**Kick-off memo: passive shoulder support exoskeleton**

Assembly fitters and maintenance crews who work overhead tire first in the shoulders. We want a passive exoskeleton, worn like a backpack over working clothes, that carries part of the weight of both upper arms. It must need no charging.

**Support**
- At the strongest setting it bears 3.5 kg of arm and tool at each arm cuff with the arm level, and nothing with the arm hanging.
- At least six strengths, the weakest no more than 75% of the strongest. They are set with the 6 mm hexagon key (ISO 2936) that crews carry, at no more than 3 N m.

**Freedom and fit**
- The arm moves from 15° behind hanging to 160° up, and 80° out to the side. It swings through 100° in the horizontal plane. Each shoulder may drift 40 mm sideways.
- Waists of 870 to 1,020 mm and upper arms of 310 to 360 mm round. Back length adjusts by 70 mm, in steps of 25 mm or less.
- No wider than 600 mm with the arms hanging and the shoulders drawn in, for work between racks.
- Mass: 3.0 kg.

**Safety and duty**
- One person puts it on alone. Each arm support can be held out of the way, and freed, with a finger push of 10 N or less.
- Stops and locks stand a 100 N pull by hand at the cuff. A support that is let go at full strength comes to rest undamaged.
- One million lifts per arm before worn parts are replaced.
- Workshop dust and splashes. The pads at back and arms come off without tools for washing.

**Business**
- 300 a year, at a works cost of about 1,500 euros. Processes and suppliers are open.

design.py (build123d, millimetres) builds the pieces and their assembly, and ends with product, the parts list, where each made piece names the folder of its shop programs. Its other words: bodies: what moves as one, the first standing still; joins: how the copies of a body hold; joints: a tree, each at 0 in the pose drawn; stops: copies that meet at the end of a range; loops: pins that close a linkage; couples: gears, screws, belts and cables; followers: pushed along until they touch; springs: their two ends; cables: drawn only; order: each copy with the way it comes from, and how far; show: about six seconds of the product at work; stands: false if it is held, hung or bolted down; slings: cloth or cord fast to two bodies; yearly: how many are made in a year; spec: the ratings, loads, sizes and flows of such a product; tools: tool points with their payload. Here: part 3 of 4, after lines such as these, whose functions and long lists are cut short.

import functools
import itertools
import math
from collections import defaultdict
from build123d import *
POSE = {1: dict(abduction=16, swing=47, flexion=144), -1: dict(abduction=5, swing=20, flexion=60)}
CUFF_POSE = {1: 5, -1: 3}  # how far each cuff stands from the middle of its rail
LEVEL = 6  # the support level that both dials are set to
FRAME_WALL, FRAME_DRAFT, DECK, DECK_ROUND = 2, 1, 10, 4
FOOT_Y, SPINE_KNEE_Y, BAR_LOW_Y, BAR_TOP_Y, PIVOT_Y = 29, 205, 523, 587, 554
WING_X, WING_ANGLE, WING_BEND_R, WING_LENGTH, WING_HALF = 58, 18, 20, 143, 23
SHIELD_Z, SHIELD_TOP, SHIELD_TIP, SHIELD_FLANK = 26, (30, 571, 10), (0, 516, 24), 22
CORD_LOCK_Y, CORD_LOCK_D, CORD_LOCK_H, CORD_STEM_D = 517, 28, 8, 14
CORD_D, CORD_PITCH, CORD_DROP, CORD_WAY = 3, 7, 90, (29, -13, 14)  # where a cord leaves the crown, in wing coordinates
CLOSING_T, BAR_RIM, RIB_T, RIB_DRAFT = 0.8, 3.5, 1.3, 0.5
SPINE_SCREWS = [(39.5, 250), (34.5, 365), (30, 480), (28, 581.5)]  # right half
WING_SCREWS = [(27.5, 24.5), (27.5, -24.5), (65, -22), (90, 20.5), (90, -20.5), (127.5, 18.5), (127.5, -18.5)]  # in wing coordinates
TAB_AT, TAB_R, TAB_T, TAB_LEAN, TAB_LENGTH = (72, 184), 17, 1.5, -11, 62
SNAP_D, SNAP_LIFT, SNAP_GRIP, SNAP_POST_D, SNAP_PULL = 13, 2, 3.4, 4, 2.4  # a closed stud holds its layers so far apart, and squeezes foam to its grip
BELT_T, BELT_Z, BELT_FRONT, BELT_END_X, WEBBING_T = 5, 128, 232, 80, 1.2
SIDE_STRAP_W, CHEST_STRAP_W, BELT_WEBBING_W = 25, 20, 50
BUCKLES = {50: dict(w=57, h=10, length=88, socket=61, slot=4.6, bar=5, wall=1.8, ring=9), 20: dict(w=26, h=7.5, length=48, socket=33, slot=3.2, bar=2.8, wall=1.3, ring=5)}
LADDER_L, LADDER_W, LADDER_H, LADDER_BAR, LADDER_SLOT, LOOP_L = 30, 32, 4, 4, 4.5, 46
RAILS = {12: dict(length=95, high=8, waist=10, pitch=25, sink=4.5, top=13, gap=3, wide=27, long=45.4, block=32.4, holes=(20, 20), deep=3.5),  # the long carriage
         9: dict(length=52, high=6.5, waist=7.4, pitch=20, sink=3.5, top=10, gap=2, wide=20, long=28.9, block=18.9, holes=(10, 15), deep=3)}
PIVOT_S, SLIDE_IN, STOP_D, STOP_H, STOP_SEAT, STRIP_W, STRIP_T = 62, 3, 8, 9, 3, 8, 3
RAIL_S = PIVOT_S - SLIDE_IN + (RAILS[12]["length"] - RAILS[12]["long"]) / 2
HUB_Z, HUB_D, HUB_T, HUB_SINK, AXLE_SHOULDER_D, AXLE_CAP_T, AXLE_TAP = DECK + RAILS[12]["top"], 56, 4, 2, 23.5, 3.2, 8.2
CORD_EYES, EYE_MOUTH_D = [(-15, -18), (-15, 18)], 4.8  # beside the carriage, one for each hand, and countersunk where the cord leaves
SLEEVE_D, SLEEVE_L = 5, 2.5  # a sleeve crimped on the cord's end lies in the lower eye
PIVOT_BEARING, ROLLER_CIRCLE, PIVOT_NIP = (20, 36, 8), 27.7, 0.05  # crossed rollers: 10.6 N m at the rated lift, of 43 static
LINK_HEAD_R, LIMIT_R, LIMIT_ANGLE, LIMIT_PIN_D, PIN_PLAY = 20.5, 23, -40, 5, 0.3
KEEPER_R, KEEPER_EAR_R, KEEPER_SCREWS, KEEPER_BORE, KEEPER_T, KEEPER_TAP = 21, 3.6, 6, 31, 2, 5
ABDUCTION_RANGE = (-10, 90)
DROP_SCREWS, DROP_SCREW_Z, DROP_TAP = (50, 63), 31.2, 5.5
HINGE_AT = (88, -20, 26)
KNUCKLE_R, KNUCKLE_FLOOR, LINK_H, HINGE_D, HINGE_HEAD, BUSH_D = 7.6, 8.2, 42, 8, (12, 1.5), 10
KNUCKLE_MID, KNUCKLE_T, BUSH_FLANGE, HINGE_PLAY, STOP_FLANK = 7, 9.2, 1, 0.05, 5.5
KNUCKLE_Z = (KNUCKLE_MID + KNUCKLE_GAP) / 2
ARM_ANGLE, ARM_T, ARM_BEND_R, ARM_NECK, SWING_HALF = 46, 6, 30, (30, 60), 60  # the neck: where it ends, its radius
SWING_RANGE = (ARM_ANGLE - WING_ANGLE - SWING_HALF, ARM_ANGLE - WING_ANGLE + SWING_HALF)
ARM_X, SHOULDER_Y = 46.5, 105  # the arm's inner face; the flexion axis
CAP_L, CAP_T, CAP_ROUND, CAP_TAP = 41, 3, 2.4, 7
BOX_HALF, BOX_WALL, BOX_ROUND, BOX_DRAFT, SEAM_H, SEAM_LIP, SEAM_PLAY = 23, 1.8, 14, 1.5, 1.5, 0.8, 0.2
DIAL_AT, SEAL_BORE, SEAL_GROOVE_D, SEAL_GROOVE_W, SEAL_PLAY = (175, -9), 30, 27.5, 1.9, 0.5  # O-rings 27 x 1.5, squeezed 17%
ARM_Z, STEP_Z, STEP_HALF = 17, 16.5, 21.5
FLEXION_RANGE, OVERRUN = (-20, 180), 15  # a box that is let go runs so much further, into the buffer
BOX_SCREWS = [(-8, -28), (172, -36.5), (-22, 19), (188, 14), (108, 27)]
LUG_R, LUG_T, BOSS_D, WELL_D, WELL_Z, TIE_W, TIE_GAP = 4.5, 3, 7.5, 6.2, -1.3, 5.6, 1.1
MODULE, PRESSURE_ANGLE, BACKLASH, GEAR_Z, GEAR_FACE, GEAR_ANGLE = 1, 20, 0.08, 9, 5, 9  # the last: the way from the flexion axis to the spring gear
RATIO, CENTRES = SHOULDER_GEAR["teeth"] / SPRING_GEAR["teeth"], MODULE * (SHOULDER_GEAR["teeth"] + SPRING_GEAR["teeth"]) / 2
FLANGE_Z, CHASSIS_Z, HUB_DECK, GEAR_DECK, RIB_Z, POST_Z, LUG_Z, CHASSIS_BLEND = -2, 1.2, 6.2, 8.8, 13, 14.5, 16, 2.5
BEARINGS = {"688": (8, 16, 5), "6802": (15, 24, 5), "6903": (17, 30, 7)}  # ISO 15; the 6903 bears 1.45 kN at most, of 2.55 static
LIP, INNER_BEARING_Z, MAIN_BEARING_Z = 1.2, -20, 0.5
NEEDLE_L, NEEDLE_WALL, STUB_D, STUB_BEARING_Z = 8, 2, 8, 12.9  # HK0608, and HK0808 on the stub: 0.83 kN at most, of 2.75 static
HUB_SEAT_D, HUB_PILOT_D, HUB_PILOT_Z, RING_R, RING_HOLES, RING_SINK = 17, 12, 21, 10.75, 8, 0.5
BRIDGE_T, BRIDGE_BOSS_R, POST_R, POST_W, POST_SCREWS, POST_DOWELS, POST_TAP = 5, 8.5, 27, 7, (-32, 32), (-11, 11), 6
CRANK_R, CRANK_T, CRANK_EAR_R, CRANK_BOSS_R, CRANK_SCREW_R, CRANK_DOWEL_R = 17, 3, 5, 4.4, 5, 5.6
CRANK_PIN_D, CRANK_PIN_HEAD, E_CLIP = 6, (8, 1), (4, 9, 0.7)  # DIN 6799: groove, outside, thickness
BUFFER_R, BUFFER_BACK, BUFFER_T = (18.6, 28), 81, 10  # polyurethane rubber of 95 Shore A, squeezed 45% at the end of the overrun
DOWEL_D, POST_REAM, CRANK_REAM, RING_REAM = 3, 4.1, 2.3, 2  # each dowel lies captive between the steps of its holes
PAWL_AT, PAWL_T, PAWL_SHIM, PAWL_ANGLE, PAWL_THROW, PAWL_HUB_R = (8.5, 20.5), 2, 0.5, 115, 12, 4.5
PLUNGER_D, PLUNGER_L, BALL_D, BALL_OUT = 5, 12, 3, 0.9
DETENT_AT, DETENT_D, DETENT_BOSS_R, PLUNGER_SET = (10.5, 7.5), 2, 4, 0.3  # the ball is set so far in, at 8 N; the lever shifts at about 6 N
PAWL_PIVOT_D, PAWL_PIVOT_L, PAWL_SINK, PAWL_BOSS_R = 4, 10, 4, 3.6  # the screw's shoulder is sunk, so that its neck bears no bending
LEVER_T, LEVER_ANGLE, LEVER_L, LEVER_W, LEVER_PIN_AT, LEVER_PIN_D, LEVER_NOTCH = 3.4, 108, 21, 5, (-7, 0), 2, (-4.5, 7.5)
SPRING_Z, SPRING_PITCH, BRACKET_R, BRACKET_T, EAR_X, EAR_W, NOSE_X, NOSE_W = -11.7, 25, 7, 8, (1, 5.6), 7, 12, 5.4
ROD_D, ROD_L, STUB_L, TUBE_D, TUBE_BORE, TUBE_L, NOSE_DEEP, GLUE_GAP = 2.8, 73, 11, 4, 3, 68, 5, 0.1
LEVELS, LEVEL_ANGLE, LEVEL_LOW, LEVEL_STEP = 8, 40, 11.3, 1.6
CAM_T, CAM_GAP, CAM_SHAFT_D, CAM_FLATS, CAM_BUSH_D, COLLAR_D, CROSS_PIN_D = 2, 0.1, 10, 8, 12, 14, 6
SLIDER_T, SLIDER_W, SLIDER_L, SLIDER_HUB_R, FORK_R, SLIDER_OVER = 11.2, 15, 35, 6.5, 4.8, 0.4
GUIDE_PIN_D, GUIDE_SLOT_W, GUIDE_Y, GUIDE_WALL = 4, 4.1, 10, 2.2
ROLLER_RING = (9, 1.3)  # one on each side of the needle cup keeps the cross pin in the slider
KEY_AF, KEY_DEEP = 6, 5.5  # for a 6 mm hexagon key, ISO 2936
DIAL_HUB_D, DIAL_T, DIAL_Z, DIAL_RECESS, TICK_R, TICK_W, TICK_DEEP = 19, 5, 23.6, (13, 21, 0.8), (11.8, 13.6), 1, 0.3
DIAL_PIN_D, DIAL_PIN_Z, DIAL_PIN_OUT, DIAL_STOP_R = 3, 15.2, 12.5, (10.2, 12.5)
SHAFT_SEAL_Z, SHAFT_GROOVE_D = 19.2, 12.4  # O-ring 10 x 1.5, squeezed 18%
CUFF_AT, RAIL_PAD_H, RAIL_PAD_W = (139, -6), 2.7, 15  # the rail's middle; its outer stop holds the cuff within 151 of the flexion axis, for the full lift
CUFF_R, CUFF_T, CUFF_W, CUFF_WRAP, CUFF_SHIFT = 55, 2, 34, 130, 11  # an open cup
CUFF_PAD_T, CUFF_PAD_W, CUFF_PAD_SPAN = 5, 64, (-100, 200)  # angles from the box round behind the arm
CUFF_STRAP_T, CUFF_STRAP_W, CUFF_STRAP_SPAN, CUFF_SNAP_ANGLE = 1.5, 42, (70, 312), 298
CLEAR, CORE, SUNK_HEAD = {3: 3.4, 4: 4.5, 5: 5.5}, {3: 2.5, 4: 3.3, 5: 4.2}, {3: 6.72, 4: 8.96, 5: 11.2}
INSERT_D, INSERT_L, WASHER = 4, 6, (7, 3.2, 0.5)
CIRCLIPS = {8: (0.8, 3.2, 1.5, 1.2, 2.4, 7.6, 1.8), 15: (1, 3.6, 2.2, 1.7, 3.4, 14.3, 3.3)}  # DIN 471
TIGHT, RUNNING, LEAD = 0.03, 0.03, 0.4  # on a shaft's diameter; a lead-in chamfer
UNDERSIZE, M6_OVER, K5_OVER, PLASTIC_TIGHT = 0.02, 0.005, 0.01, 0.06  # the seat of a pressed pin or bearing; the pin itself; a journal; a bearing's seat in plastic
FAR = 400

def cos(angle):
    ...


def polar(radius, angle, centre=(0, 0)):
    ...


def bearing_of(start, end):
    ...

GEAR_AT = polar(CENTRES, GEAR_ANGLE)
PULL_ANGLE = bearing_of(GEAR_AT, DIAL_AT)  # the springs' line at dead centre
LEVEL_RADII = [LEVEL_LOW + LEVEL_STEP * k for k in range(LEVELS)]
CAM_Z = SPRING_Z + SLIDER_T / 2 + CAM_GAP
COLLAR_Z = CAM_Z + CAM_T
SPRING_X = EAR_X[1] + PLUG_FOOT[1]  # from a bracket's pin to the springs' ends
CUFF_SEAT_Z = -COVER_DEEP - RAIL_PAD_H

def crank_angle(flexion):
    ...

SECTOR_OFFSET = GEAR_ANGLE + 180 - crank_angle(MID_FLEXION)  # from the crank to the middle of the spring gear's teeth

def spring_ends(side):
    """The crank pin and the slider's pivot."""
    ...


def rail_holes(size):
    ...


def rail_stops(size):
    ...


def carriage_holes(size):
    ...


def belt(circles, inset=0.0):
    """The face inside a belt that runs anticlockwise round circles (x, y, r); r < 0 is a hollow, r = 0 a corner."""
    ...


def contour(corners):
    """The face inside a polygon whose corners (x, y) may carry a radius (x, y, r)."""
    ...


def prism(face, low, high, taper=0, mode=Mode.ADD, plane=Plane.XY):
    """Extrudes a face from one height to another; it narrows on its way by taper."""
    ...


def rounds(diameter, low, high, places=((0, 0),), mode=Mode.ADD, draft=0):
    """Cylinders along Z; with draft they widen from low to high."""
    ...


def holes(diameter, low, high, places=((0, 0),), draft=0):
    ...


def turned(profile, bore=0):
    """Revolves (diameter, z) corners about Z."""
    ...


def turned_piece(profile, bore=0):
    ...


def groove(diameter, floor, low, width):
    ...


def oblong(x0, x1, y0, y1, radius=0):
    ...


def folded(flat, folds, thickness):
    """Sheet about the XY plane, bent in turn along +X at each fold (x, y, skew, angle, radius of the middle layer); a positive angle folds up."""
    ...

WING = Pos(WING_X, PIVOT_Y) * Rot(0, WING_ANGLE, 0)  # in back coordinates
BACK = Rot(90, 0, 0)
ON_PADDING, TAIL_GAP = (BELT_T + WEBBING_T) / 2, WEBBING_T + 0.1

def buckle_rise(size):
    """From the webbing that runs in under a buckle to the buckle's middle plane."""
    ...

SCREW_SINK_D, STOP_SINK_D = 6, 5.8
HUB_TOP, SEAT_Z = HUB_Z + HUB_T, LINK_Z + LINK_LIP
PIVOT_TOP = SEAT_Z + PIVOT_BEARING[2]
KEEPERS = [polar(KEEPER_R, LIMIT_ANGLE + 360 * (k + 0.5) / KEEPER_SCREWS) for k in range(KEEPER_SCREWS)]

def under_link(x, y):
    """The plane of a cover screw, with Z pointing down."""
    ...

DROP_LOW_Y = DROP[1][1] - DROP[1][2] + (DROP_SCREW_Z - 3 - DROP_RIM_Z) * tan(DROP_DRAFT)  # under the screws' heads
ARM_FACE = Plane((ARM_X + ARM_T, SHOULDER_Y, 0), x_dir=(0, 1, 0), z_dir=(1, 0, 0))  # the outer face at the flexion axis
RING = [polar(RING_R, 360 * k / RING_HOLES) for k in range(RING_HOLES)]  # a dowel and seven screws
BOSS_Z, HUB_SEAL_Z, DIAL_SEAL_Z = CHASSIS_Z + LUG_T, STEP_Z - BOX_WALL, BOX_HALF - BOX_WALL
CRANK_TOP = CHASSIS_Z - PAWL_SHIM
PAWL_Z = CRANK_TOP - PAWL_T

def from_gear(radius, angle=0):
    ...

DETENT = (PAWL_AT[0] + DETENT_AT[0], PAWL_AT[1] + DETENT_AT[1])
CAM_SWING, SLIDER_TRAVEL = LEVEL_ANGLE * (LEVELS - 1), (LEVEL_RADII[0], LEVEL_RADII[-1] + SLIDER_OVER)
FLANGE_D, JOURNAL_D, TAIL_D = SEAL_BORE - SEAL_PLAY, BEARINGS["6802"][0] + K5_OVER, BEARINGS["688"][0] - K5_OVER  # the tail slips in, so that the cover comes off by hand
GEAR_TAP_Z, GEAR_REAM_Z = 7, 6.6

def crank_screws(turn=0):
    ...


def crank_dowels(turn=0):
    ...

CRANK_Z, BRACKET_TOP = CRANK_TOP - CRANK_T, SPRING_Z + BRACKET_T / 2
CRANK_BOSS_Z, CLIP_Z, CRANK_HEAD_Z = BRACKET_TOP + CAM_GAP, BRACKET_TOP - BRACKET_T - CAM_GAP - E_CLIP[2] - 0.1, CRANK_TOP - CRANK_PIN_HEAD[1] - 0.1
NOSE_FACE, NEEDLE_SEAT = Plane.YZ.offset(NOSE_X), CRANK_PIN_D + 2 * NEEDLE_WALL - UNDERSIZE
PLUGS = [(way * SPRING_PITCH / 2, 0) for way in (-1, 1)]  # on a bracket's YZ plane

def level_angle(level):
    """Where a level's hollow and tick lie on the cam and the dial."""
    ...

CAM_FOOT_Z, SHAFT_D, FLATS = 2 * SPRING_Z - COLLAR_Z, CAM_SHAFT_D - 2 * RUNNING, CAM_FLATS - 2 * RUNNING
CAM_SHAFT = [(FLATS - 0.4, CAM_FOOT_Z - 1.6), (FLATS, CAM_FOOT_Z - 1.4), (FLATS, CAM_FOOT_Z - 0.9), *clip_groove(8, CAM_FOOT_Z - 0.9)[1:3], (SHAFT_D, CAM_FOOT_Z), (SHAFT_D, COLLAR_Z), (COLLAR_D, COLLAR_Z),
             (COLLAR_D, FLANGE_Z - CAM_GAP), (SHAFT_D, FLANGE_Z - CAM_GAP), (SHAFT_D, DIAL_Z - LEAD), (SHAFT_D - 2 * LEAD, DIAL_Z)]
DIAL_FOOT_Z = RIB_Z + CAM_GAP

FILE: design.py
DIAL = [(DIAL_HUB_D - 2 * LEAD, DIAL_FOOT_Z), (DIAL_HUB_D, DIAL_FOOT_Z + LEAD), (DIAL_HUB_D, DIAL_Z - DIAL_T), (FLANGE_D - 2, DIAL_Z - DIAL_T), (FLANGE_D, DIAL_Z - DIAL_T + 1),
        *groove(FLANGE_D, SEAL_GROOVE_D, DIAL_SEAL_Z, SEAL_GROOVE_W), (FLANGE_D, DIAL_Z - 0.3), (FLANGE_D - 0.6, DIAL_Z)]
KEY_SOCKET, KEY_PILOT, SHAFT_HOLLOW = KEY_AF + 0.05, (KEY_AF + 0.2, KEY_DEEP + 1), (4.5, 31)


def make_cam_shaft():
    with BuildPart() as shaft:
        turned(CAM_SHAFT)
        for way in (-1, 1):
            prism(oblong(-COLLAR_D, COLLAR_D, *sorted((way * FLATS / 2, way * COLLAR_D))), CAM_FOOT_Z, COLLAR_Z, mode=Mode.SUBTRACT)
        holes(KEY_PILOT[0], DIAL_Z - KEY_PILOT[1], DIAL_Z)
        holes(SHAFT_HOLLOW[0], CAM_SHAFT[0][1], CAM_SHAFT[0][1] + SHAFT_HOLLOW[1])
        prism(contour([polar(KEY_SOCKET / 2 / cos(30), 60 * k) for k in range(6)]), DIAL_Z - KEY_DEEP, DIAL_Z, mode=Mode.SUBTRACT)
        with Locations(Plane.YZ):
            holes(DIAL_PIN_D, -COLLAR_D, COLLAR_D, [(0, DIAL_PIN_Z)])
    return shaft.part


def make_level_dial():
    with BuildPart() as recess:
        rounds(DIAL_RECESS[1], DIAL_Z - DIAL_RECESS[2], DIAL_Z)
        holes(DIAL_RECESS[0], 0, DIAL_Z)
    with BuildPart() as dial:
        turned(DIAL, CAM_SHAFT_D)
        add(recess.part, mode=Mode.SUBTRACT)
        holes(SHAFT_GROOVE_D, SHAFT_SEAL_Z, SHAFT_SEAL_Z + SEAL_GROOVE_W)
        for level in range(1, LEVELS + 1):
            prism(belt([(*polar(radius, level_angle(level)), TICK_W / 2) for radius in TICK_R]), DIAL_Z - TICK_DEEP, DIAL_Z, mode=Mode.SUBTRACT)
        with Locations(Plane.YZ):
            holes(DIAL_PIN_D, -DIAL_HUB_D, DIAL_HUB_D, [(0, DIAL_PIN_Z)])
    return dial.part


# ---- Cuff: three layers, each rolled from X = 0 on about the arm
CUFF_LAYERS = {"shell": (CUFF_R + CUFF_T / 2, (0, CUFF_WRAP), CUFF_T), "pad": (CUFF_R - CUFF_PAD_T / 2, CUFF_PAD_SPAN, CUFF_PAD_T),
               "strap": (CUFF_R + CUFF_T + CUFF_STRAP_T / 2, CUFF_STRAP_SPAN, CUFF_STRAP_T)}  # middle radius, span, thickness


def cuff_fold(layer):
    radius, (start, end), _ = CUFF_LAYERS[layer]
    return (radius * math.radians(end - start) / 2, 0, 0, end - start, radius)


def cuff_flat(layer):
    width, corner, tail = {"shell": (CUFF_W, 8, 2 * CUFF_SHIFT + 1), "pad": (CUFF_PAD_W, 24, 0), "strap": (CUFF_STRAP_W, 14, 0)}[layer]
    return oblong(-tail, 2 * cuff_fold(layer)[0], -width / 2, width / 2, corner)


def snap_angle(layer):
    return (CUFF_SNAP_ANGLE - CUFF_LAYERS[layer][1][0]) % 360


CUFF_SCREWS = [(y - CUFF_SHIFT, x) for x, y in carriage_holes(9)]


def cuff_layer(layer):
    radius, _, thickness = CUFF_LAYERS[layer]
    with BuildPart() as piece:
        add(folded(cuff_flat(layer), [cuff_fold(layer)], thickness))
        if layer == "shell":
            holes(CLEAR[3], -thickness, thickness, CUFF_SCREWS)
        else:
            with Locations(Pos(0, 0, radius) * Rot(0, -snap_angle(layer), 0)):
                holes(SNAP_POST_D, -radius - thickness, -radius + thickness)
    return piece.part


def make_cuff_shell():
    return cuff_layer("shell")


def make_cuff_pad():
    return cuff_layer("pad")


def make_cuff_strap():
    return cuff_layer("strap")


# ---- Bought parts
def hexagon_socket(across, face, deep):
    prism(contour([polar(across / 2 / cos(30), 60 * k) for k in range(6)]), face, face - deep, mode=Mode.SUBTRACT)


def screw(standard, size, length):
    shank, sunk = [(size - 0.7, -length), (size, 0.35 - length)], (SUNK_HEAD[size] - size) / 2
    head, key = {"ISO4762": ([(size, 0), (5.5, 0), (5.5, 2.7), (5, 3)], 2.5), "ISO7380": ([(size, 0), (5.7, 0), (5.7, 0.25), (5.2, 0.7), (4.1, 1.3), (2.6, 1.65)], 2),
                 "ISO10642": ([(size, -sunk), (SUNK_HEAD[size], 0)], size / 2 + 0.5)}[standard]
    with BuildPart() as piece:
        turned(shank + head)
        hexagon_socket(key, head[-1][1], 1.2)
    return piece.part


def tapping_screw():
    return turned_piece([(0.6, -6.5), (2.9, -4.2), (2.9, 0), (5.5, 0), (5.5, 1.4), (3.6, 2.4)])


def shoulder_screw():
    with BuildPart() as piece:
        turned([(2.4, -7), (3, -6.7), (3, -1.5), (2.2, -1.5), (2.2, 0), (PAWL_PIVOT_D, 0), (PAWL_PIVOT_D, PAWL_PIVOT_L), (7, PAWL_PIVOT_L), (7, PAWL_PIVOT_L + 2.7), (6.4, PAWL_PIVOT_L + 3)])
        hexagon_socket(2, PAWL_PIVOT_L + 3, 1.5)
    return piece.part


def dowel(diameter, length):
    return turned_piece([(diameter - 0.3, 0), (diameter + M6_OVER, 0.5), (diameter + M6_OVER, length - 0.2), (diameter - 0.4, length)])

def ring(outside, bore, length):
    return turned_piece([(outside, 0), (outside, length)], bore)


def bearing_ring(size, outer):
    bore, outside, wide = BEARINGS[size]
    split = bore + 0.325 * (outside - bore)
    return turned_piece([(outside - 0.6, 0), (outside, 0.3), (outside, wide - 0.3), (outside - 0.6, wide)], split + 0.5) if outer else ring(split, bore, wide)


def roller_ring(outer):
    """The row of crossed rollers is a ridge on the inner ring."""
    (bore, outside, wide), half = PIVOT_BEARING, 2.1
    track = lambda side: [(side, 0), (side, wide / 2 - half), (side + 2 * half, wide / 2), (side, wide / 2 + half), (side, wide)]
    with BuildPart() as part:
        turned([(outside - 0.8, 0), (outside, 0.4), (outside, wide - 0.4), (outside - 0.8, wide)] if outer else track(ROLLER_CIRCLE - 0.25), 0 if outer else bore)
        if outer:
            add(turned_piece(track(ROLLER_CIRCLE + 0.25)), mode=Mode.SUBTRACT)
    return part.part


def needle_cup(shaft):
    outside = shaft + 2 * NEEDLE_WALL
    with BuildPart() as cup:
        turned([(outside - 0.6, 0), (outside, 0.3), (outside, NEEDLE_L - 0.3), (outside - 0.6, NEEDLE_L)], shaft + 0.6)
        holes(outside - 1, 0.5, NEEDLE_L - 0.5)
    return cup.part


def needles(shaft, count):
    with BuildPart() as cage:
        rounds(shaft + 2.25, 0.6, NEEDLE_L - 0.6)
        holes(shaft + 0.9, 0, NEEDLE_L)
        rounds(1.48, 1.1, NEEDLE_L - 1.1, [polar((shaft + 1.5) / 2, 360 * k / count) for k in range(count)])
    return cage.part


def circlip(size):
    thickness, lug, back, hole, wide, floor, gap = CIRCLIPS[size]
    inner, across = floor / 2, (gap + wide) / 2
    with BuildPart() as clip:
        with BuildSketch():
            with Locations((0, 0.2 * back)):
                Circle(inner + 0.8 * back)
            with Locations((-across, -0.6 * inner), (across, -0.6 * inner)):
                Rectangle(wide, inner + lug, align=(Align.CENTER, Align.MAX))
            Circle(inner + lug, mode=Mode.INTERSECT)
            Circle(inner, mode=Mode.SUBTRACT)
            Rectangle(gap, inner + 2 * lug, align=(Align.CENTER, Align.MAX), mode=Mode.SUBTRACT)
        extrude(amount=thickness)
        holes(hole, 0, thickness, [(way * across, -math.sqrt((inner + lug - hole) ** 2 - across**2)) for way in (-1, 1)])
    return clip.part


def e_clip():
    floor, outside, thickness = E_CLIP
    with BuildPart() as clip:
        turned([(outside, 0), (outside, thickness)], floor)
        prism(oblong(0, outside, -0.42 * floor, 0.42 * floor), 0, thickness, mode=Mode.SUBTRACT)
    return clip.part


def o_ring(bore, cord):
    with BuildPart() as seal:
        Torus((bore + cord) / 2, cord / 2)
    return seal.part


def spring_pin(diameter, length):
    wall = diameter / 5
    with BuildPart() as pin:
        turned([(diameter - wall, -length), (diameter, wall - length), (diameter, -wall), (diameter - wall, 0)], diameter - 2 * wall)
        prism(oblong(-0.06 * diameter, 0.06 * diameter, -diameter, 0), -length, 0, mode=Mode.SUBTRACT)
    return pin.part


def plunger_body():
    with BuildPart() as body:
        turned([(PLUNGER_D - 0.8, -PLUNGER_L), (PLUNGER_D, 0.4 - PLUNGER_L), (PLUNGER_D, -0.4), (PLUNGER_D - 0.8, 0)])
        holes(BALL_D + 0.1, -0.7 * PLUNGER_L, -0.1)
        holes(BALL_D - 0.05, -0.1, 0)
        prism(oblong(-PLUNGER_D, PLUNGER_D, -0.4, 0.4), -PLUNGER_L, 0.8 - PLUNGER_L, mode=Mode.SUBTRACT)
    return body.part


def plunger_ball():
    with BuildPart() as ball:
        with Locations((0, 0, BALL_OUT - PLUNGER_SET - BALL_D / 2)):
            Sphere(BALL_D / 2)
    return ball.part


def rail_section(size, play):
    half, waist, high = size / 2 + play, RAILS[size]["waist"] / 2 + play, RAILS[size]["high"]
    side = [(half, -play), (half, high * 0.45), (waist, high * 0.58), (waist, high * 0.68), (half, high * 0.8), (half, high * 0.95 + play), (half - high * 0.05, high + play)]
    return contour(side + [(-y, z) for y, z in side[::-1]])


def rail(size):
    sizes, places = RAILS[size], [(x, 0) for x in rail_holes(size)]
    with BuildPart() as bar:
        prism(rail_section(size, 0), -sizes["length"] / 2, sizes["length"] / 2, plane=Plane.YZ)
        holes(3.5, 0, sizes["high"], places)
        holes(SCREW_SINK_D, sizes["high"] - sizes["sink"], sizes["high"], places)
    return bar.part


def carriage(size):
    sizes = RAILS[size]
    with BuildPart() as block:
        prism(Face.make_rect(sizes["block"], sizes["wide"]), sizes["gap"], sizes["top"])
        prism(Face.make_rect(sizes["long"], sizes["wide"] - 0.8), sizes["gap"], sizes["top"] - 0.5)
        prism(rail_section(size, 0.15), -FAR, FAR, mode=Mode.SUBTRACT, plane=Plane.YZ)
        holes(3, sizes["top"] - sizes["deep"], sizes["top"], carriage_holes(size))
    return block.part


def buckle(size, plug):
    """Closed, with its middle plane on Z = 0."""
    w, h, length, socket, slot, bar, wall, mouth = BUCKLES[size].values()
    deep, joint = socket - 2.6 * bar - 2 * slot, socket - length / 2
    end, way = (length / 2, 1) if plug else (-length / 2, -1)
    with BuildPart() as half:
        prism(oblong(*sorted((joint + 0.1 * plug, end)), -w / 2, w / 2, 0.08 * w), -h / 2, h / 2)
        knee = end - way * (bar + slot) * 2
        prism(contour([(-way * length, -way * h / 2), (knee, -way * h / 2), (end, -way * 0.2 * h), (end, way * 0.2 * h), (knee, way * h / 2), (-way * length, way * h / 2)]), -w, w, mode=Mode.INTERSECT, plane=Plane.XZ)
        for k in range(2):
            prism(Face.make_rect(slot, size + 1).moved(Pos(end - way * (bar + slot / 2 + k * (bar + slot)), 0)), -h, h, mode=Mode.SUBTRACT)
        if plug:
            arm, thick, tip, barb = 0.42 * w - 0.2, 0.09 * w, joint + 1 - deep, joint - mouth - 0.2
            prong = contour([(joint + 3, arm - thick), (joint + 3, arm), (barb, arm), (barb, w / 2), ((barb + tip) / 2, 0.47 * w, 0.2 * w), (tip, 0.24 * w), (tip, 0.17 * w), ((barb + tip) / 2, arm - thick)])
            for face in (prong, -prong.mirror(Plane.XZ), oblong(joint - 0.8 * deep, joint + 1, -0.06 * w, 0.06 * w)):
                prism(face, wall + 0.2 - h / 2, h / 2 - wall - 0.2)
        else:
            prism(oblong(joint - deep, joint, -0.42 * w, 0.42 * w), wall - h / 2, h / 2 - wall, mode=Mode.SUBTRACT)
            prism(oblong(joint - mouth - 0.86 * (deep - mouth), joint - mouth, -w, w), wall - h / 2, h / 2 - wall, mode=Mode.SUBTRACT)
            holes(0.8 * (deep - mouth), -h, h, [(joint - mouth - 0.45 * (deep - mouth), y * (0.35 * w + 0.4 * (deep - mouth))) for y in (-1, 1)])
    return half.part


def ladder_lock():
    with BuildPart() as lock:
        prism(oblong(-LADDER_L / 2, LADDER_L / 2, -LADDER_W / 2, LADDER_W / 2, 3), -LADDER_H / 2, LADDER_H / 2)
        fillet(lock.edges().filter_by(Plane.XY), 0.8)
        for x in (-1, 0, 1):
            prism(Face.make_rect(LADDER_SLOT, SIDE_STRAP_W + 1).moved(Pos(x * (LADDER_L / 2 - LADDER_BAR - LADDER_SLOT / 2), 0)), -LADDER_H, LADDER_H, mode=Mode.SUBTRACT)
    return lock.part


# A press stud's four parts, from the inner face of the upper layer
STUD_Z = SNAP_GRIP - SNAP_LIFT - BELT_T
SNAP_CAP = [(SNAP_POST_D - 0.1, -0.5), (SNAP_POST_D - 0.1, TAB_T), (SNAP_D, TAB_T), (SNAP_D, TAB_T + 0.9), (SNAP_D - 2, TAB_T + 1.8), (SNAP_D - 6, TAB_T + 2.4)]
SNAP_STUD = [(10, STUD_Z), (10, STUD_Z + 0.5), (6.2, STUD_Z + 0.5), (6.2, -2.2), (7, -1.8), (7, -1.3), (6, -0.7)]
SNAP_POST = [(10, STUD_Z - SNAP_GRIP - 0.6), (10, STUD_Z - SNAP_GRIP), (SNAP_POST_D - 0.1, STUD_Z - SNAP_GRIP), (SNAP_POST_D - 0.1, STUD_Z + 1)]
CORD_EXITS = [(way * CORD_PITCH / 2, 0) for way in (-1, 1)]


def snap_socket():
    """Its skirt is slit, and springs over the stud."""
    with BuildPart() as socket:
        turned([(11, -3), (11, 0)], SNAP_POST_D - 0.1)
        holes(10.2, -2.6, -0.5)
        holes(6.4, -3, -2.6)
        for angle in (0, 60, 120):
            prism(Face.make_rect(12, 0.4).rotate(Axis.Z, angle), -3, -0.5, mode=Mode.SUBTRACT)
    return socket.part


def cord_lock():
    """Its stem snaps into the wall; the cords come up through it and leave downward."""
    with BuildPart() as lock:
        turned([(CORD_STEM_D - 0.6, -FRAME_WALL - 2), (CORD_STEM_D + 0.8, -FRAME_WALL - 0.1), (CORD_STEM_D - 0.2, -FRAME_WALL - 0.1), (CORD_STEM_D - 0.2, 0), (CORD_LOCK_D, 0),
                (CORD_LOCK_D, CORD_LOCK_H - 2), (CORD_LOCK_D - 4, CORD_LOCK_H)])
        holes(CORD_STEM_D - 2.6, -FRAME_WALL - 2, CORD_LOCK_H - 2)
        holes(CORD_LOCK_D - 9, CORD_LOCK_H - 2, CORD_LOCK_H)
        with Locations(Plane.XZ):
            holes(CORD_D + 0.4, 0, CORD_LOCK_D, [(x, CORD_D) for x, _ in CORD_EXITS])
    return lock.part


def cord_end():
    return turned_piece([(6, -16), (10, -14), (11.5, -10), (10.5, -5), (6, 0)], CORD_D + 0.2)


# ---- Pieces
BLACK_FABRIC, BLACK_PLASTIC, BLACK_ANODISED = "black fabric", "#1b1b1d plastic", "black anodised"
PIECES, SHAPES = {}, {}
FLIPPED = {"Outer link", "Slider", "Pawl", "Lock lever", "Level cam", "Buffer", "Bearing keeper", "Strap anchor"}  # turned over for the left side


def made(material, finish, *names, **more):
    for name in names:
        folder = name.lower().replace(" ", "_")
        PIECES[name], SHAPES[name] = dict(folder=folder, material=material, finish=finish, **more), functools.cache(globals()["make_" + folder])


def pair(name):
    return f"{name} right", f"{name} left"


def bought(name, what, shape, *sizes, **more):
    PIECES[name], SHAPES[name] = dict(bought=what, **more), functools.cache(functools.partial(shape, *sizes))


def thread(male, start, end, size=3):
    return {"male": male, "d": size, "pitch": round(size - CORE[size], 2), "from": start, "to": end}


made("PA6-GF30", "#17181c paint", "Frame shell")
made("PA6-GF30", BLACK_PLASTIC, "Spine socket", "Lumbar plate", *pair("Casing"), *pair("Box cover"))
made("PC-ABS", BLACK_PLASTIC, *pair("Joint cover"))
made("PA12", BLACK_PLASTIC, "Hub cap")
made("acetal (POM)", "black plastic", "Lock lever", "Rail stop")
made("foam", BLACK_FABRIC, "Lumbar pad", "Lumbar cover", "Back pad", "Belt wing", *pair("Shoulder strap"), "Cuff pad")
made("fabric", BLACK_FABRIC, *pair("Snap tab"), *pair("Side strap"), "Belt webbing", "Chest strap", "Lock loop", "Strap anchor", "Cuff strap")
made("rubber PU", "amber rubber", "Buffer")
made("aluminium 5052-H32", BLACK_ANODISED, "Closing plate", "Strap clamp")
made("aluminium 7075-T6", BLACK_ANODISED, "Abduction hub", *pair("Inner link"), "Outer link", "Main hub", "Hinge pin", "Cuff shell")
made("aluminium 6061-T6", "aluminium", *pair("Chassis"), "Bearing bridge", "Level dial")
made("stainless steel 303", "stainless steel", "Height pin", "Cam shaft", "Guide rod", "Guide stub")
made("stainless steel 304", "stainless steel", "Height spring")
made("wear steel 450 HB", "blackened steel", "Pawl")
made("alloy steel 42CrMo4", "blackened steel", *pair("Crank"), *pair("Stop arm"))
made("case-hardening steel 16MnCr5", "steel", "Shoulder gear", "Spring gear", "Crank pin", "Fork pin", "Level cam")
made("aluminium 7075-T6", "aluminium", "Spring bracket", "Spring plug", "Slider", "Wing nut strip", "Cuff nut strip", "Belt clamp", "Height knob", "Axle cap", "Bearing keeper")
made("brass C360", "brass", "Guide tube", "Roller ring")
made("spring steel", "spring steel", *pair("Spring"))
# The M3 x 6 button screws have a dry nylon patch, since liquid threadlocker would crack the PC-ABS joint covers
SCREWS = {"Rail screw": ("ISO4762", 3, 8), "Cuff rail screw": ("ISO4762", 3, 8), "Box screw": ("ISO4762", 3, 12), "Plug screw": ("ISO4762", 3, 10), "Carriage screw": ("ISO7380", 3, 5),
          "Button screw": ("ISO7380", 3, 6), "Anchor screw": ("ISO7380", 3, 8), "Socket screw": ("ISO10642", 3, 8), "Bridge screw": ("ISO10642", 3, 10), "Ring screw": ("ISO10642", 3, 16),
          "Crank screw": ("ISO10642", 4, 8), "Cap screw": ("ISO10642", 4, 10), "Axle screw": ("ISO10642", 5, 10)}
for name, (standard, size, length) in SCREWS.items():
    bought(name, f"{standard} M{size}x{length}", screw, standard, size, length, finish="blackened steel" if name != "Cap screw" else "stainless steel")
bought("Plate screw", "TAPPING 2.9x6.5", tapping_screw, finish="blackened steel")
DOWELS = {"Bridge dowel": (DOWEL_D, 8), "Crank dowel": (DOWEL_D, 8), "Ring dowel": (DOWEL_D, 16), "Limit pin": (LIMIT_PIN_D, 12), "Cross pin": (CROSS_PIN_D, 16), "Guide pin": (GUIDE_PIN_D, 20)}
for name, (diameter, length) in DOWELS.items():
    bought(name, f"hardened dowel pin {diameter} m6 x {length}, steel, ISO 8734", dowel, diameter, length, material="hardened steel, 60 HRC", finish="ground steel", grams=round(0.00616 * diameter**2 * length, 2))
for size in BEARINGS:
    bought(f"Bearing {size} outer", f"BEARING {size}", bearing_ring, size, True)
    bought(f"Bearing {size} inner", f"BEARING {size}", bearing_ring, size, False)
for ring_name, grams in (("outer", 23.6), ("inner", 16.4)):
    bought(f"Pivot bearing {ring_name}", "crossed roller bearing 20 x 36 x 8, split outer ring, 3.1 kN", roller_ring, ring_name == "outer", material="bearing steel 100Cr6", finish="ground steel", grams=grams)
for size, grams in ((8, 0.16), (15, 0.72)):
    bought(f"Circlip {size}", f"shaft circlip DIN 471 {size} x {CIRCLIPS[size][0]}, groove {CIRCLIPS[size][5]} x {CIRCLIPS[size][0] + 0.1:g}", circlip, size, material="spring steel", finish="blackened spring steel", grams=grams, flexible=True)
for use, size, kind, load, rail_grams, block_grams in (("Shoulder", 12, "long", 3.72, 62, 54), ("Cuff", 9, "standard", 1.86, 20, 16)):
    what, top = f"profile rail and carriage miniature {size}, {kind}, {RAILS[size]['length']} long, {load} kN", RAILS[size]["top"]
    bought(f"{use} rail", what, rail, size, material="bearing steel", finish="blackened steel", grams=rail_grams)
    bought(f"{use} carriage", what, carriage, size, material="bearing steel", finish="blackened steel", grams=block_grams,
           threads=[thread(False, [x, y, top], [x, y, top - RAILS[size]["deep"]]) for x, y in carriage_holes(size)])
# The buckles stay closed, so both halves lie on one body
for use, size, grams in (("Belt", 50, 12.5), ("Chest", 20, 2.3)):
    for half in ("socket", "plug"):
        bought(f"{use} buckle {half}", f"quick-release buckle for {size} mm webbing, adjustable at both ends, acetal", buckle, size, half == "plug", material="pom", finish="black plastic", grams=grams)
for use, finish in (("Tab", "blackened steel"), ("Cuff", "stainless steel")):
    bought(f"{use} snap cap", "press stud 13 mm, cap, brass", turned_piece, SNAP_CAP, material="brass", finish=finish, grams=0.6)
bought("Snap socket", "press stud 13 mm, spring socket, brass", snap_socket, material="brass", finish="blackened steel", grams=0.65, flexible=True)
bought("Snap stud", "press stud 13 mm, stud, brass", turned_piece, SNAP_STUD, SNAP_POST_D - 0.1, material="brass", finish="blackened steel", grams=0.5)
bought("Snap post", "press stud 13 mm, long post, brass", turned_piece, SNAP_POST, material="brass", finish="blackened steel", grams=0.4)
bought("Insert", f"INSERT M3x{INSERT_L}", turned_piece, [(INSERT_D, -INSERT_L), (INSERT_D, 0)], 3)
bought("O-ring", "ORING 27x1.5", o_ring, 27, 1.5)
bought("Shaft O-ring", "ORING 10x1.5", o_ring, 10, 1.5)
bought("Washer", "ISO7089 M3", ring, *WASHER)
bought("E-clip", f"DIN6799 {E_CLIP[0]}", e_clip)
for cup, cage, shaft, count, grams in (("Needle cup", "Needles", CRANK_PIN_D, 12, (1.16, 0.95)), ("Stub needle cup", "Stub needles", STUB_D, 15, (1.49, 1.22))):
    bought(cup, f"needle roller bearing HK0{shaft}08", needle_cup, shaft, material="case-hardened sheet steel", finish="bright steel", grams=grams[0])
    bought(cage, f"needle roller bearing HK0{shaft}08", needles, shaft, count, material="bearing steel 100Cr6 needles in a steel cage", finish="bright steel", grams=grams[1])
# Bushes are sold oversize, and close in to these sizes when pressed into their H7 bores
bought("Hinge bush", "flanged plain bush 8 x 10 x 5.5, flange 15, plastic", turned_piece, [(9.1, -4.5), (BUSH_D, -3.7), (BUSH_D, 0), (15, 0), (15, BUSH_FLANGE)], HINGE_D,
       material="filled pa6 with solid lubricant", finish="dark grey plastic", grams=0.37)
bought("Cam bush", "wrapped composite bush 10 x 12 x 15", turned_piece, [(11.6, 0), (CAM_BUSH_D, 0.6), (CAM_BUSH_D, 14.4), (11.6, 15)], CAM_SHAFT_D,
       material="mild steel strip with sintered bronze and PTFE lining", finish="tin-plated steel", grams=3.89)
bought("Pawl screw", "shoulder screw 4 x 10, M3, 12.9", shoulder_screw, material="alloy steel 12.9", finish="blackened steel", grams=2.1, threads=[thread(True, [0, 0, -1.5], [0, 0, -7])])
bought("Pawl shim", "shim ring 4 x 8 x 0.5, steel, DIN 988", ring, 8, PAWL_PIVOT_D + 0.06, 0.5, material="steel strip, cold rolled", finish="steel", grams=0.15)
bought("Plunger", "ball plunger M5 x 12, slot, steel, 6 to 12 N", plunger_body, material="mild steel", finish="blackened steel", grams=1.4, threads=[thread(True, [0, 0, -PLUNGER_L], [0, 0, 0], PLUNGER_D)])
bought("Plunger ball", "ball plunger M5 x 12, slot, steel, 6 to 12 N", plunger_ball, material="hardened steel", finish="hardened steel", grams=0.11)
for name, diameter, length, shear, grams in (("Dial pin", DIAL_PIN_D, 20, 6.32, 0.66), ("Lever pin", LEVER_PIN_D, 6, 2.82, 0.09)):
    bought(name, f"slotted spring pin ISO 8752 {diameter} x {length}, heavy duty, {shear} kN", spring_pin, diameter, length, material="spring steel", finish="oiled spring steel", grams=grams, flexible=True)
bought("Ladder lock", "ladder lock buckle 25 mm, acetal, black", ladder_lock, material="pom", finish="black plastic", grams=3.4)
bought("Cord lock", "snap-in push-button cord lock for two 3 mm cords", cord_lock, material="pom", finish="black plastic", grams=5)
bought("Cord lock button", "snap-in push-button cord lock for two 3 mm cords", turned_piece,
       [(CORD_LOCK_D - 9.2, CORD_LOCK_H - 2), (CORD_LOCK_D - 9.2, CORD_LOCK_H + 1), (CORD_LOCK_D - 12, CORD_LOCK_H + 2.6), (8, CORD_LOCK_H + 3.6)], material="aluminium", finish="chrome", grams=2)
bought("Cord sleeve", "crimp sleeve for 3 mm cord, aluminium", ring, SLEEVE_D, CORD_D, SLEEVE_L, material="aluminium", finish="aluminium", grams=0.1)
bought("Cord end", "cord end for 3 mm cord, acetal, black", cord_end, material="pom", finish="black plastic", grams=1.2)


# ---- Layout. It is written for the right side; the left side is its mirror image
PLACES, BODIES, JOINS = defaultdict(list), defaultdict(list, lumbar=[]), []
JOINTS, STOPS, COUPLES, LOOPS, FOLLOWERS, SPRINGS, SLINGS, CABLES = ([] for _ in range(8))
X, Y, Z = Vector(1, 0, 0), Vector(0, 1, 0), Vector(0, 0, 1)
OVER = Rot(180, 0, 0)


def at(places, z, turn=Location()):
    return [Pos(x, y, z) * turn for x, y in places]


class Bench:
    """A sub-assembly: it places copies in its own frame, and keeps the steps by which they go together."""

    def __init__(self, name, frame, body, side=0):
        self.side, self.frame, self.steps = side, frame, []
        self.name, self.body = self.handed(name), body

    def handed(self, name):
        return name if name in ("lumbar", "frame") else name + {1: " right", -1: " left", 0: ""}[self.side]

    def aside(self, name, frame=Location(), body=None):
        return Bench(name, self.frame * frame, body or self.body, self.side)

    def half(self, side, frame=Location(), body=None):
        """Works on one side of this sub-assembly."""
        half = Bench("half", self.frame * frame, body or self.body, side)
        half.steps = self.steps
        return half

    def mirrored(self, vector):
        return [round(v, 5) for v in (-vector.X if self.side < 0 else vector.X, vector.Y, vector.Z)]

    def point(self, *place):
        return self.mirrored((self.frame * Pos(*place)).position)

    def way(self, direction):
        return self.mirrored((self.frame * Pos(direction)).position - self.frame.position)

    def copy(self, name, place=Location(), body=None):
        name, here = name if name in PIECES else self.handed(name), self.aside(name, place)
        PLACES[name].append(Plane(here.point(0, 0, 0), here.way(X), here.way(-Z if self.side < 0 and name in FLIPPED else Z)).location)
        BODIES[self.handed(body or self.body)].append(f"{name}-{len(PLACES[name])}")
        return f"{name}-{len(PLACES[name])}"

    def step(self, copies, *moves):
        """Moves lead from the copies' place outward; a word says how they are put in place instead."""
        how = {"in_place": moves[0]} if moves and isinstance(moves[0], str) else {"path": [self.way(move) for move in moves]} if moves else {}
        self.steps.append({"put": copies, **how})

    def fit(self, name, places=Location(), *moves, body=None, **joins):
        copies = [self.copy(name, place, body) for place in (places if isinstance(places, list) else [places])]
        self.step(copies, *moves)
        for kind, others in joins.items():
            JOINS.extend([copy, other, kind] for copy in copies for other in ([others] if isinstance(others, str) else others))
        return copies if isinstance(places, list) else copies[0]

    def unit(self, fixed, moving, place, move, body, **joins):
        """The two parts of a bought unit, which go in together."""
        copies = [self.copy(fixed, place), self.copy(moving, place, body)]
        self.step(copies, *[move] * bool(move))
        JOINS.extend([copies[0], other, kind] for kind, other in joins.items())
        return copies

    def bearing(self, size, place, move, shaft_body, **joins):
        return self.unit(f"Bearing {size} outer", f"Bearing {size} inner", place, move, shaft_body, **joins)[1]

    def take(self, other, *moves):
        self.steps.append({"group": other.name, "steps": other.steps})
        self.step(["@" + other.name], *moves)

    def joint(self, name, kind, on, moves, place, axis, limits=None, stops=(), **more):
        axis = self.way(-axis if kind == "hinge" and self.side < 0 else axis)
        JOINTS.append({"name": self.handed(name), "type": kind, "on": self.handed(on), "moves": self.handed(moves), "at": self.point(*place), "axis": axis, **{word: value for word, value in more.items() if value}})
        if limits:
            JOINTS[-1]["range"] = [round(end, 3) for end in limits]
        STOPS.extend({"joint": self.handed(name), "at": round(end, 3), "between": list(copies)} for end, copies in zip(limits or (), stops))


def clear_of_wearer(bench, **angles):
    """The moves that lift an arm away from the body, from where a joint can run through all of its range."""
    aims = {**POSE[1], **angles}
    return {bench.handed(joint): aim - POSE[bench.side][joint] for joint, aim in aims.items() if aim is not None}


def fit_slide(bench, use, size, middle, carriage_x, strip_z, body):
    """A rail with its carriage and stops, screwed through a wall into a nut strip."""
    sizes, screws = RAILS[size], "Rail screw" if size == 12 else "Cuff rail screw"
    bench.fit("Wing nut strip" if size == 12 else "Cuff nut strip", middle * Pos(0, 0, strip_z), (middle * Pos(0, 0, -40)).position - middle.position)
    up = (middle * Pos(0, 0, 30)).position - middle.position
    along = (middle * Pos(sizes["length"], 0, 0)).position - middle.position
    bench.fit(f"{use} rail", middle, up)
    bench.fit(screws, [middle * Pos(x, 0, sizes["high"] - sizes["sink"]) for x in rail_holes(size)], up)
    block = bench.fit(f"{use} carriage", middle * Pos(carriage_x, 0), along, body=body)  # slid on last, since it hides the cuff rail's middle screw
    travel = (sizes["length"] - sizes["long"]) / 2
    stops = bench.fit("Rail stop", [middle * Pos(x, 0) for x in rail_stops(size)], up)
    bench.fit(screws, [middle * Pos(x, 0, STOP_SEAT) for x in rail_stops(size)], up)
    # "hand" is the wearer's shoulder, against the elastic cord, or his arm in the cuff
    bench.aside(use, middle).joint(f"{use.lower()} slide", "slide", bench.body, body, (carriage_x, 0, sizes["top"]), X, (-travel - carriage_x, travel - carriage_x), [(block, stop) for stop in stops], holds_by="hand")


def fit_snap_half(bench, outer, inner, place, way):
    """Two parts of a press stud, riveted together through one layer."""
    out = (place * Pos(0, 0, 12 * way)).position - place.position
    return bench.fit(inner, place, -out, crimp=bench.fit(outer, place, out))


def fit_spring_pack(box, side):
    """The slider and the two brackets with their springs and guide."""
    pin, pivot = spring_ends(side)
    pack = box.aside("spring pack", Pos(*pivot, SPRING_Z) * Rot(0, 0, PULL_ANGLE), "slider")
    line, span = Rot(0, 0, bearing_of(pivot, pin) - PULL_ANGLE), math.dist(pin, pivot)
    slider = pack.fit("Slider")
    pack.fit("Guide pin", Pos(SLIDER_L, GUIDE_Y, -SLIDER_T / 2), 40 * Z, press=slider)
    pack.unit("Needle cup", "Needles", Pos(SLIDER_L, 0, -NEEDLE_L / 2), 15 * Z, None, press=slider)
    cross_pin = pack.fit("Cross pin", Pos(SLIDER_L, 0, -DOWELS["Cross pin"][1] / 2), 40 * Z, body="roller")
    for way in (-1, 1):
        pack.fit("Roller ring", Pos(SLIDER_L, 0, way * (NEEDLE_L / 2 + CAM_GAP + ROLLER_RING[1] / 2)), way * 10 * Z, body="roller", press=cross_pin)
    lower, upper = pack.aside("lower bracket", line, "lower bracket"), pack.aside("upper bracket", line * Pos(span, 0) * Rot(0, 0, 180), "upper bracket")
    brackets = [bench.fit("Spring bracket") for bench in (lower, upper)]
    for bench, bracket in zip((lower, upper), brackets):
        bench.unit("Needle cup", "Needles", Pos(0, 0, -BRACKET_T / 2), 15 * Z, None, press=bracket)
    stub = lower.fit("Guide stub", NOSE_FACE.offset(-NOSE_DEEP).location, 15 * X, glue=brackets[0])
    lower.fit("Guide tube", NOSE_FACE.location, 15 * X, glue=stub)
    upper.fit("Guide rod", NOSE_FACE.offset(-NOSE_DEEP).location, 15 * X, glue=brackets[1])
    lower.take(upper, TUBE_L * X)
    for (y, _), name in zip(PLUGS, ("rear spring", "front spring")):
        coils, ends = lower.aside(name, Pos(0, y)), [Pos(SPRING_X, 0) * Rot(0, 90, 0), Pos(span - SPRING_X, 0) * Rot(0, -90, 0)]
        spring = coils.fit("Spring", ends[0])
        for end, way, body in zip(ends, (-1, 1), ("lower bracket", "upper bracket")):
            coils.fit("Spring plug", end, way * 15 * X, body=body)
        lower.take(coils, math.copysign(25, y) * Y)
        for end, way, body in zip(ends, (-1, 1), ("lower bracket", "upper bracket")):
            lower.fit("Plug screw", Pos(0, y) * end * Pos(0, 0, EAR_X[0] - SPRING_X) * OVER, way * 15 * X, body=body)
        SPRINGS.append({"copy": spring, "from": [lower.name, coils.point(SPRING_X, 0, 0)], "to": [upper.name, coils.point(span - SPRING_X, 0, 0)]})
    pack.take(lower, -20 * X)
    pack.fit("Fork pin", Location(), 25 * Z, press=slider)
    box.take(pack, -50 * Z)
    pack.joint("slider", "slide", "box", "slider", (0, 0, 0), X, [end - LEVEL_RADII[LEVEL - 1] for end in SLIDER_TRAVEL])
    pack.joint("roller", "hinge", "slider", "roller", (SLIDER_L, 0, 0), Z)
    upper.joint("upper bracket", "hinge", "crank", "upper bracket", (0, 0, 0), Z)
    lower.joint("lower bracket", "hinge", "slider", "lower bracket", (0, 0, 0), Z)
    for guide, runner, reach in ((lower, upper, ROD_L - NOSE_DEEP - 1), (upper, lower, TUBE_L)):  # the rod's tip runs in the tube, and the tube's mouth on the rod
        LOOPS.append({"between": [guide.name, runner.name], "at": runner.point(NOSE_X + reach, 0, 0), "axis": pack.way(Z), "type": "slot", "along": guide.way(X)})
    return cross_pin


def fit_lock(box, crank):
    pawl = box.aside("pawl", Pos(*PAWL_AT) * Rot(0, 0, PAWL_THROW), "pawl")
    box.fit("Pawl shim", Pos(*PAWL_AT, CRANK_TOP), -10 * Z)
    blade = pawl.fit("Pawl", Pos(0, 0, PAWL_Z + PAWL_T / 2))
    pawl.fit("Lever pin", Pos(*LEVER_PIN_AT, CRANK_TOP), -10 * Z, press=blade)
    pawl.fit("Lock lever", Pos(0, 0, PAWL_Z - LEVER_T / 2), -10 * Z)
    box.take(pawl, -20 * Z)
    box.fit("Pawl screw", Pos(*PAWL_AT, CHASSIS_Z + PAWL_SINK) * OVER, -25 * Z)
    nose_z = CRANK_TOP + math.sqrt(BALL_D**2 - DETENT_D**2) / 2 + BALL_OUT - PLUNGER_SET - BALL_D / 2
    _, ball = box.unit("Plunger", "Plunger ball", Pos(*DETENT, nose_z) * OVER, 20 * Z, "detent")
    pawl.joint("lock", "hinge", "box", "pawl", (0, 0, PAWL_Z), Z, (-PAWL_THROW, 0), [(blade, crank)], holds_by=[ball, blade], after=clear_of_wearer(box, flexion=FLEXION_RANGE[0]))
    box.joint("detent", "slide", "box", "detent", (*DETENT, nose_z), Z, (-PLUNGER_SET, BALL_OUT - PLUNGER_SET))
    FOLLOWERS.append({"joint": box.handed("detent"), "between": [ball, blade], "toward": -1})


def fit_shells(box):
    casing, cover = box.aside("casing"), box.aside("cover")
    casing.fit("Insert", at(BOX_SCREWS, BOSS_Z, OVER), -15 * Z, press=casing.fit("Casing"))  # knurled, and melted in
    cover.bearing("688", Pos(0, 0, INNER_BEARING_Z), 30 * Z, "outer link", press=cover.fit("Box cover"))
    fit_slide(cover, "Cuff", 9, Pos(*CUFF_AT, CUFF_SEAT_Z) * OVER, CUFF_POSE[box.side], -BOX_WALL - STRIP_T / 2, "cuff")
    box.take(casing, 35 * Z)
    box.take(cover, -35 * Z)
    box.fit("Box screw", at(BOX_SCREWS, WELL_Z, OVER), -45 * Z)


def cuff_frame(side):
    """On the arm's axis, in box coordinates: X toward the box, Z toward the elbow."""
    return Plane((CUFF_AT[0] + CUFF_POSE[side], CUFF_AT[1] - CUFF_SHIFT, CUFF_SEAT_Z - RAILS[9]["top"] - CUFF_T - CUFF_R), x_dir=Z, z_dir=X).location


def fit_cuff(box):
    cuff = box.aside("cuff", cuff_frame(box.side), "cuff")
    start = lambda layer, angle=0, out=0: Rot(0, 0, CUFF_LAYERS[layer][1][0] + angle) * Plane((CUFF_LAYERS[layer][0] + out, 0, 0), x_dir=Y, z_dir=-X).location
    shell = cuff.fit("Cuff shell", start("shell"), -30 * X)
    for name, height in (("Washer", CUFF_T / 2), ("Carriage screw", CUFF_T / 2 + WASHER[2])):
        cuff.fit(name, [start("shell") * place for place in at(CUFF_SCREWS, height)], -15 * X)
    snap, liner, band = start("strap", snap_angle("strap"), -CUFF_STRAP_T / 2) * OVER, cuff.aside("cuff pad"), cuff.aside("cuff strap")
    pad, flap = liner.fit("Cuff pad", start("pad")), band.fit("Cuff strap", start("strap"))
    stud, socket = fit_snap_half(liner, "Snap post", "Snap stud", snap, -1), fit_snap_half(band, "Cuff snap cap", "Snap socket", snap, 1)
    cuff.take(band, 150 * Z)
    cuff.take(liner, Vector(*polar(-SNAP_PULL, CUFF_SNAP_ANGLE), 0), 150 * Z)
    JOINS.extend([[pad, shell, "glue"], [flap, shell, "glue"], [socket, stud, "snap"]])  # the glue is hook tape, from which both peel
    box.steps += cuff.steps

def torque_box(link, side):
    flexion = POSE[side]["flexion"]
    box = link.aside("torque box", Plane((ARM_X - ARM_Z, SHOULDER_Y, 0), x_dir=-Z, z_dir=X).location * Rot(0, 0, flexion), "box")
    hub = box.aside("main hub", Rot(0, 0, 90 - flexion), "outer link")
    crank = box.aside("crank", Pos(*GEAR_AT) * Rot(0, 0, crank_angle(flexion)), "crank")
    bridge = box.aside("bridge", Pos(*GEAR_AT) * Rot(0, 0, PULL_ANGLE))
    dial = box.aside("dial", Pos(*DIAL_AT) * Rot(0, 0, PULL_ANGLE - level_angle(LEVEL)), "dial")
    on_box = lambda bench, place=Location(): box.frame.inverse() * bench.frame * place

    chassis = box.fit("Chassis")
    # Only the inner rings are pressed, each while a sleeve backs it; the outer rings slip in with retaining compound
    main_bearing = box.bearing("6802", Pos(0, 0, MAIN_BEARING_Z), -15 * Z, "outer link", glue=chassis)
    gear_bearing = box.bearing("6903", Pos(*GEAR_AT, CHASSIS_Z), -15 * Z, "crank", glue=chassis)
    box.fit("Cam bush", Pos(*DIAL_AT, FLANGE_Z), 20 * Z, press=chassis)
    box.fit("Bridge dowel", at([from_gear(POST_R, angle) for angle in POST_DOWELS], POST_Z - DOWELS["Bridge dowel"][1] / 2), 15 * Z)
    buffer = box.fit("Buffer", Pos(0, 0, BOSS_Z + BUFFER_T / 2), 20 * Z, glue=chassis)
    spring_gear = box.fit("Spring gear", on_box(crank, Rot(0, 0, SECTOR_OFFSET)), 25 * Z, body="crank", press=gear_bearing)

    shaft = hub.fit("Main hub")
    shoulder_gear = hub.fit("Shoulder gear", Location(), -40 * Z)
    stop_arm = hub.fit("Stop arm", Location(), -40 * Z)
    hub.fit("Ring dowel", Pos(*RING[0], GEAR_Z - RING_REAM), 20 * Z)
    hub.fit("O-ring", Pos(0, 0, HUB_SEAL_Z + SEAL_GROOVE_W / 2), 15 * Z)
    box.take(hub, 45 * Z)
    box.fit("Circlip 15", on_box(hub, Pos(0, 0, MAIN_BEARING_Z - 1)), -30 * Z, body="outer link")
    bridge.unit("Stub needle cup", "Stub needles", Pos(0, 0, STUB_BEARING_Z), 15 * Z, None, press=bridge.fit("Bearing bridge"))
    box.take(bridge, 15 * Z)
    box.fit("Bridge screw", at([from_gear(POST_R, angle) for angle in POST_SCREWS], POST_Z + BRIDGE_T), 20 * Z)

    box.fit("Crank dowel", [on_box(crank, place) for place in at(crank_dowels(SECTOR_OFFSET), GEAR_REAM_Z - 0.1, OVER)], -20 * Z, body="crank")
    disc = crank.fit("Crank")
    crank.fit("Crank pin", Pos(CRANK_R, 0), 25 * Z, press=disc)
    box.take(crank, -30 * Z)
    box.fit("Crank screw", [on_box(crank, place) for place in at(crank_screws(SECTOR_OFFSET), CRANK_Z, OVER)], -35 * Z, body="crank")
    fit_lock(box, disc)

    cam_shaft = box.fit("Cam shaft", on_box(dial), -50 * Z, body="dial")
    dial.fit("Level dial")
    dial.fit("O-ring", Pos(0, 0, DIAL_SEAL_Z + SEAL_GROOVE_W / 2), 10 * Z)
    dial.fit("Shaft O-ring", Pos(0, 0, SHAFT_SEAL_Z + SEAL_GROOVE_W / 2), 10 * Z)
    box.take(dial, 20 * Z)
    pin_place = on_box(dial, Pos(DIAL_PIN_OUT, 0, DIAL_PIN_Z) * Rot(0, 90, 0))
    dial_pin = box.fit("Dial pin", pin_place, (pin_place * Pos(0, 0, 40)).position - pin_place.position, body="dial", press=[cam_shaft, dial.steps[0]["put"][0]])
    cam = box.fit("Level cam", on_box(dial, Pos(0, 0, CAM_Z + CAM_T / 2)), -20 * Z, body="dial")
    cross_pin = fit_spring_pack(box, side)
    clip_place = on_box(crank, Pos(CRANK_R, 0, CLIP_Z + 0.05))
    box.fit("E-clip", clip_place, (clip_place * Pos(-10, 0)).position - clip_place.position, -15 * Z, body="crank")
    box.fit("Level cam", on_box(dial, Pos(0, 0, CAM_FOOT_Z + CAM_T / 2)), -15 * Z, body="dial")
    box.fit("Circlip 8", on_box(dial, Pos(0, 0, CAM_FOOT_Z - CIRCLIPS[8][0])), -10 * Z, body="dial")
    JOINS.append([main_bearing, shaft, "press"])
    fit_shells(box)
    fit_cuff(box)

    # "hand" is the weight of the wearer's arm, which the springs balance
    box.joint("flexion", "hinge", "outer link", "box", (0, 0, CHASSIS_Z), Z, [end - flexion for end in FLEXION_RANGE], [(stop_arm, chassis), (stop_arm, buffer)], holds_by="hand", after=clear_of_wearer(box, flexion=None))
    crank.joint("spring gear", "hinge", "box", "crank", (0, 0, CHASSIS_Z), Z)
    # The level can be set at any angle of the arm; it is listed with the arm down, where the key needs most torque
    dial.joint("level", "hinge", "box", "dial", (0, 0, CHASSIS_Z), Z, (LEVEL_ANGLE * (1 - LEVEL), LEVEL_ANGLE * (LEVELS - LEVEL)), [(dial_pin, chassis)] * 2, holds_by=[cross_pin, cam],
               after=clear_of_wearer(box, flexion=0))
    COUPLES.append({"follows": box.handed("spring gear"), "drive": box.handed("flexion"), "ratio": RATIO, "between": [spring_gear, shoulder_gear], "planet": True})
    FOLLOWERS.append({"joint": box.handed("slider"), "between": [cross_pin, cam], "toward": -1})
    return box


def shoulder_chain(side):
    """From the carriage to the cuff."""
    pose, chain = POSE[side], Bench("chain", BACK * WING * Pos(PIVOT_S, 0), "carriage", side)
    hub = chain.fit("Abduction hub", Location(), 30 * Z)
    chain.fit("Carriage screw", at(carriage_holes(12), HUB_TOP - HUB_SINK), 30 * Z)
    chain.fit("Cord sleeve", Pos(*CORD_EYES[0], HUB_TOP - SLEEVE_L), 10 * Z)

    inner = chain.aside("inner link", Rot(0, 0, pose["abduction"]), "inner link")
    link = inner.fit("Inner link")
    limit_pin = inner.fit("Limit pin", Pos(*polar(LIMIT_R, LIMIT_ANGLE), HUB_Z + 0.4), -20 * Z, press=link)
    inner.unit("Pivot bearing outer", "Pivot bearing inner", Pos(0, 0, SEAT_Z), 20 * Z, "carriage")
    inner.fit("Bearing keeper", Pos(0, 0, PIVOT_TOP + KEEPER_T / 2), 10 * Z)
    inner.fit("Button screw", at(KEEPERS, PIVOT_TOP + KEEPER_T), 15 * Z)
    chain.take(inner, 35 * Z)
    chain.fit("Axle cap", Pos(0, 0, PIVOT_TOP), 10 * Z)
    chain.fit("Axle screw", Pos(0, 0, PIVOT_TOP + AXLE_CAP_T), 15 * Z)
    # "load" here, and "hand" at the swing hinge, is the wearer's arm, which both joints follow freely
    inner.joint("abduction", "hinge", "carriage", "inner link", (0, 0, SEAT_Z), Z, [end - pose["abduction"] for end in ABDUCTION_RANGE], [(limit_pin, hub)] * 2, holds_by="load",
                after=clear_of_wearer(inner, abduction=None))

    mounted = inner.aside("mounted link")
    mounted.fit("Joint cover", Location(), 35 * Z)
    mounted.fit("Button screw", [under_link(x, DROP_LOW_Y).location for x in DROP_SCREWS], -15 * Y)
    hinge = Pos(HINGE_AT) * Rot(-90, 0, 0)
    outer = inner.aside("outer link", hinge * Rot(0, 0, -WING_ANGLE - pose["swing"]), "outer link")
    arm = outer.fit("Outer link")
    back = Vector(*polar(-20, ARM_ANGLE), 0)
    for knuckle, way in itertools.product((-1, 1), repeat=2):
        moves = (way * 20 * Z,) if way == knuckle else (way * 5.5 * Z, back)
        outer.fit("Hinge bush", Pos(0, 0, knuckle * KNUCKLE_Z + way * KNUCKLE_T / 2) * Rot(90 - way * 90, 0, 0), *moves, press=arm)
    mounted.take(outer, 30 * X)
    mounted.fit("Hinge pin", hinge, 55 * Y)
    mounted.fit("Circlip 8", hinge * Pos(0, 0, -LINK_H / 2 - 0.9) * Rot(0, 0, 90), -10 * Y)
    outer.joint("swing", "hinge", "inner link", "outer link", (0, 0, 0), -Z, [end - pose["swing"] for end in SWING_RANGE], [(arm, link)] * 2, holds_by="hand", after=clear_of_wearer(outer, swing=None))

    end = outer.aside("link end")
    end.take(torque_box(outer, side), -30 * X)
    end.fit("Ring screw", [ARM_FACE.location * place for place in at(RING[1:], -RING_SINK)], 25 * X)
    end.fit("Hub cap", ARM_FACE.location, 15 * X)
    end.fit("Cap screw", ARM_FACE.offset(CAP_T).location, 15 * X)
    return chain.steps + mounted.steps + end.steps


def cord_cables(frame, side):
    """An elastic cord draws the carriage inward; its tail hangs from the lock."""
    wing, back = Bench("wing", BACK * WING, "frame", side), Bench("back", BACK, "frame", side)
    eye, (_, y, z), x = (PIVOT_S + CORD_EYES[0][0], CORD_EYES[0][1]), CORD_WAY, CORD_PITCH / 2
    inside = [["frame", wing.point(*CORD_WAY), wing.way(-X)], ["frame", back.point(40, PIVOT_Y + y, DECK + 4), back.way(-X)],
              ["frame", back.point(x - 1, CORD_LOCK_Y + 15, DECK + 1), back.way(-Y)], ["frame", back.point(x - 1, CORD_LOCK_Y, SHIELD_Z - 2), back.way(Z)]]
    tail_end = (x + 3, CORD_LOCK_Y - CORD_DROP + 16, SHIELD_Z + CORD_D)
    tail = [["frame", back.point(x, CORD_LOCK_Y - CORD_LOCK_D / 2 + 4, SHIELD_Z + CORD_D), back.way(-Y)], ["frame", back.point(tail_end[0], tail_end[1] - 10, tail_end[2]), back.way(-Y)]]
    in_eye = [[wing.handed("carriage"), wing.point(*eye, height), wing.way(-Z)] for height in (HUB_TOP - 1, HUB_Z)]
    CABLES.extend({"d": CORD_D, "finish": "black rubber", "through": way} for way in (in_eye + inside, tail))
    back.fit("Cord end", Pos(tail_end) * Rot(-90, 0, 0), 20 * Z)
    frame.steps += back.steps


def back_frame():
    frame = Bench("back frame", BACK, "frame")
    shell = frame.fit("Frame shell")
    wings = [frame.half(side, WING) for side in (1, -1)]
    for wing in wings:
        fit_slide(wing, "Shoulder", 12, Pos(RAIL_S, 0, DECK), PIVOT_S - RAIL_S, -DECK, "carriage")
    plate = frame.fit("Closing plate", Location(), -60 * Z, glue=shell)
    frame.fit("Plate screw", at([(way * x, y) for x, y in SPINE_SCREWS for way in (-1, 1)], -CLOSING_T, OVER), -15 * Z)
    for wing in wings:
        wing.fit("Plate screw", at(WING_SCREWS, -CLOSING_T, OVER), -15 * Z)
    frame.unit("Cord lock", "Cord lock button", Pos(0, CORD_LOCK_Y, SHIELD_Z), 20 * Z, "frame", snap=shell)
    for side in (1, -1):
        cord_cables(frame, side)
    return frame, shell, plate


def fit_buckle(bench, use, size, y, z):
    """It is captive on the webbing that is threaded through it."""
    bench.step([bench.copy(f"{use} buckle {half}", Pos(0, y + ON_PADDING + buckle_rise(size), z) * Rot(90, 0, 0)) for half in ("plug", "socket")], 40 * Y)
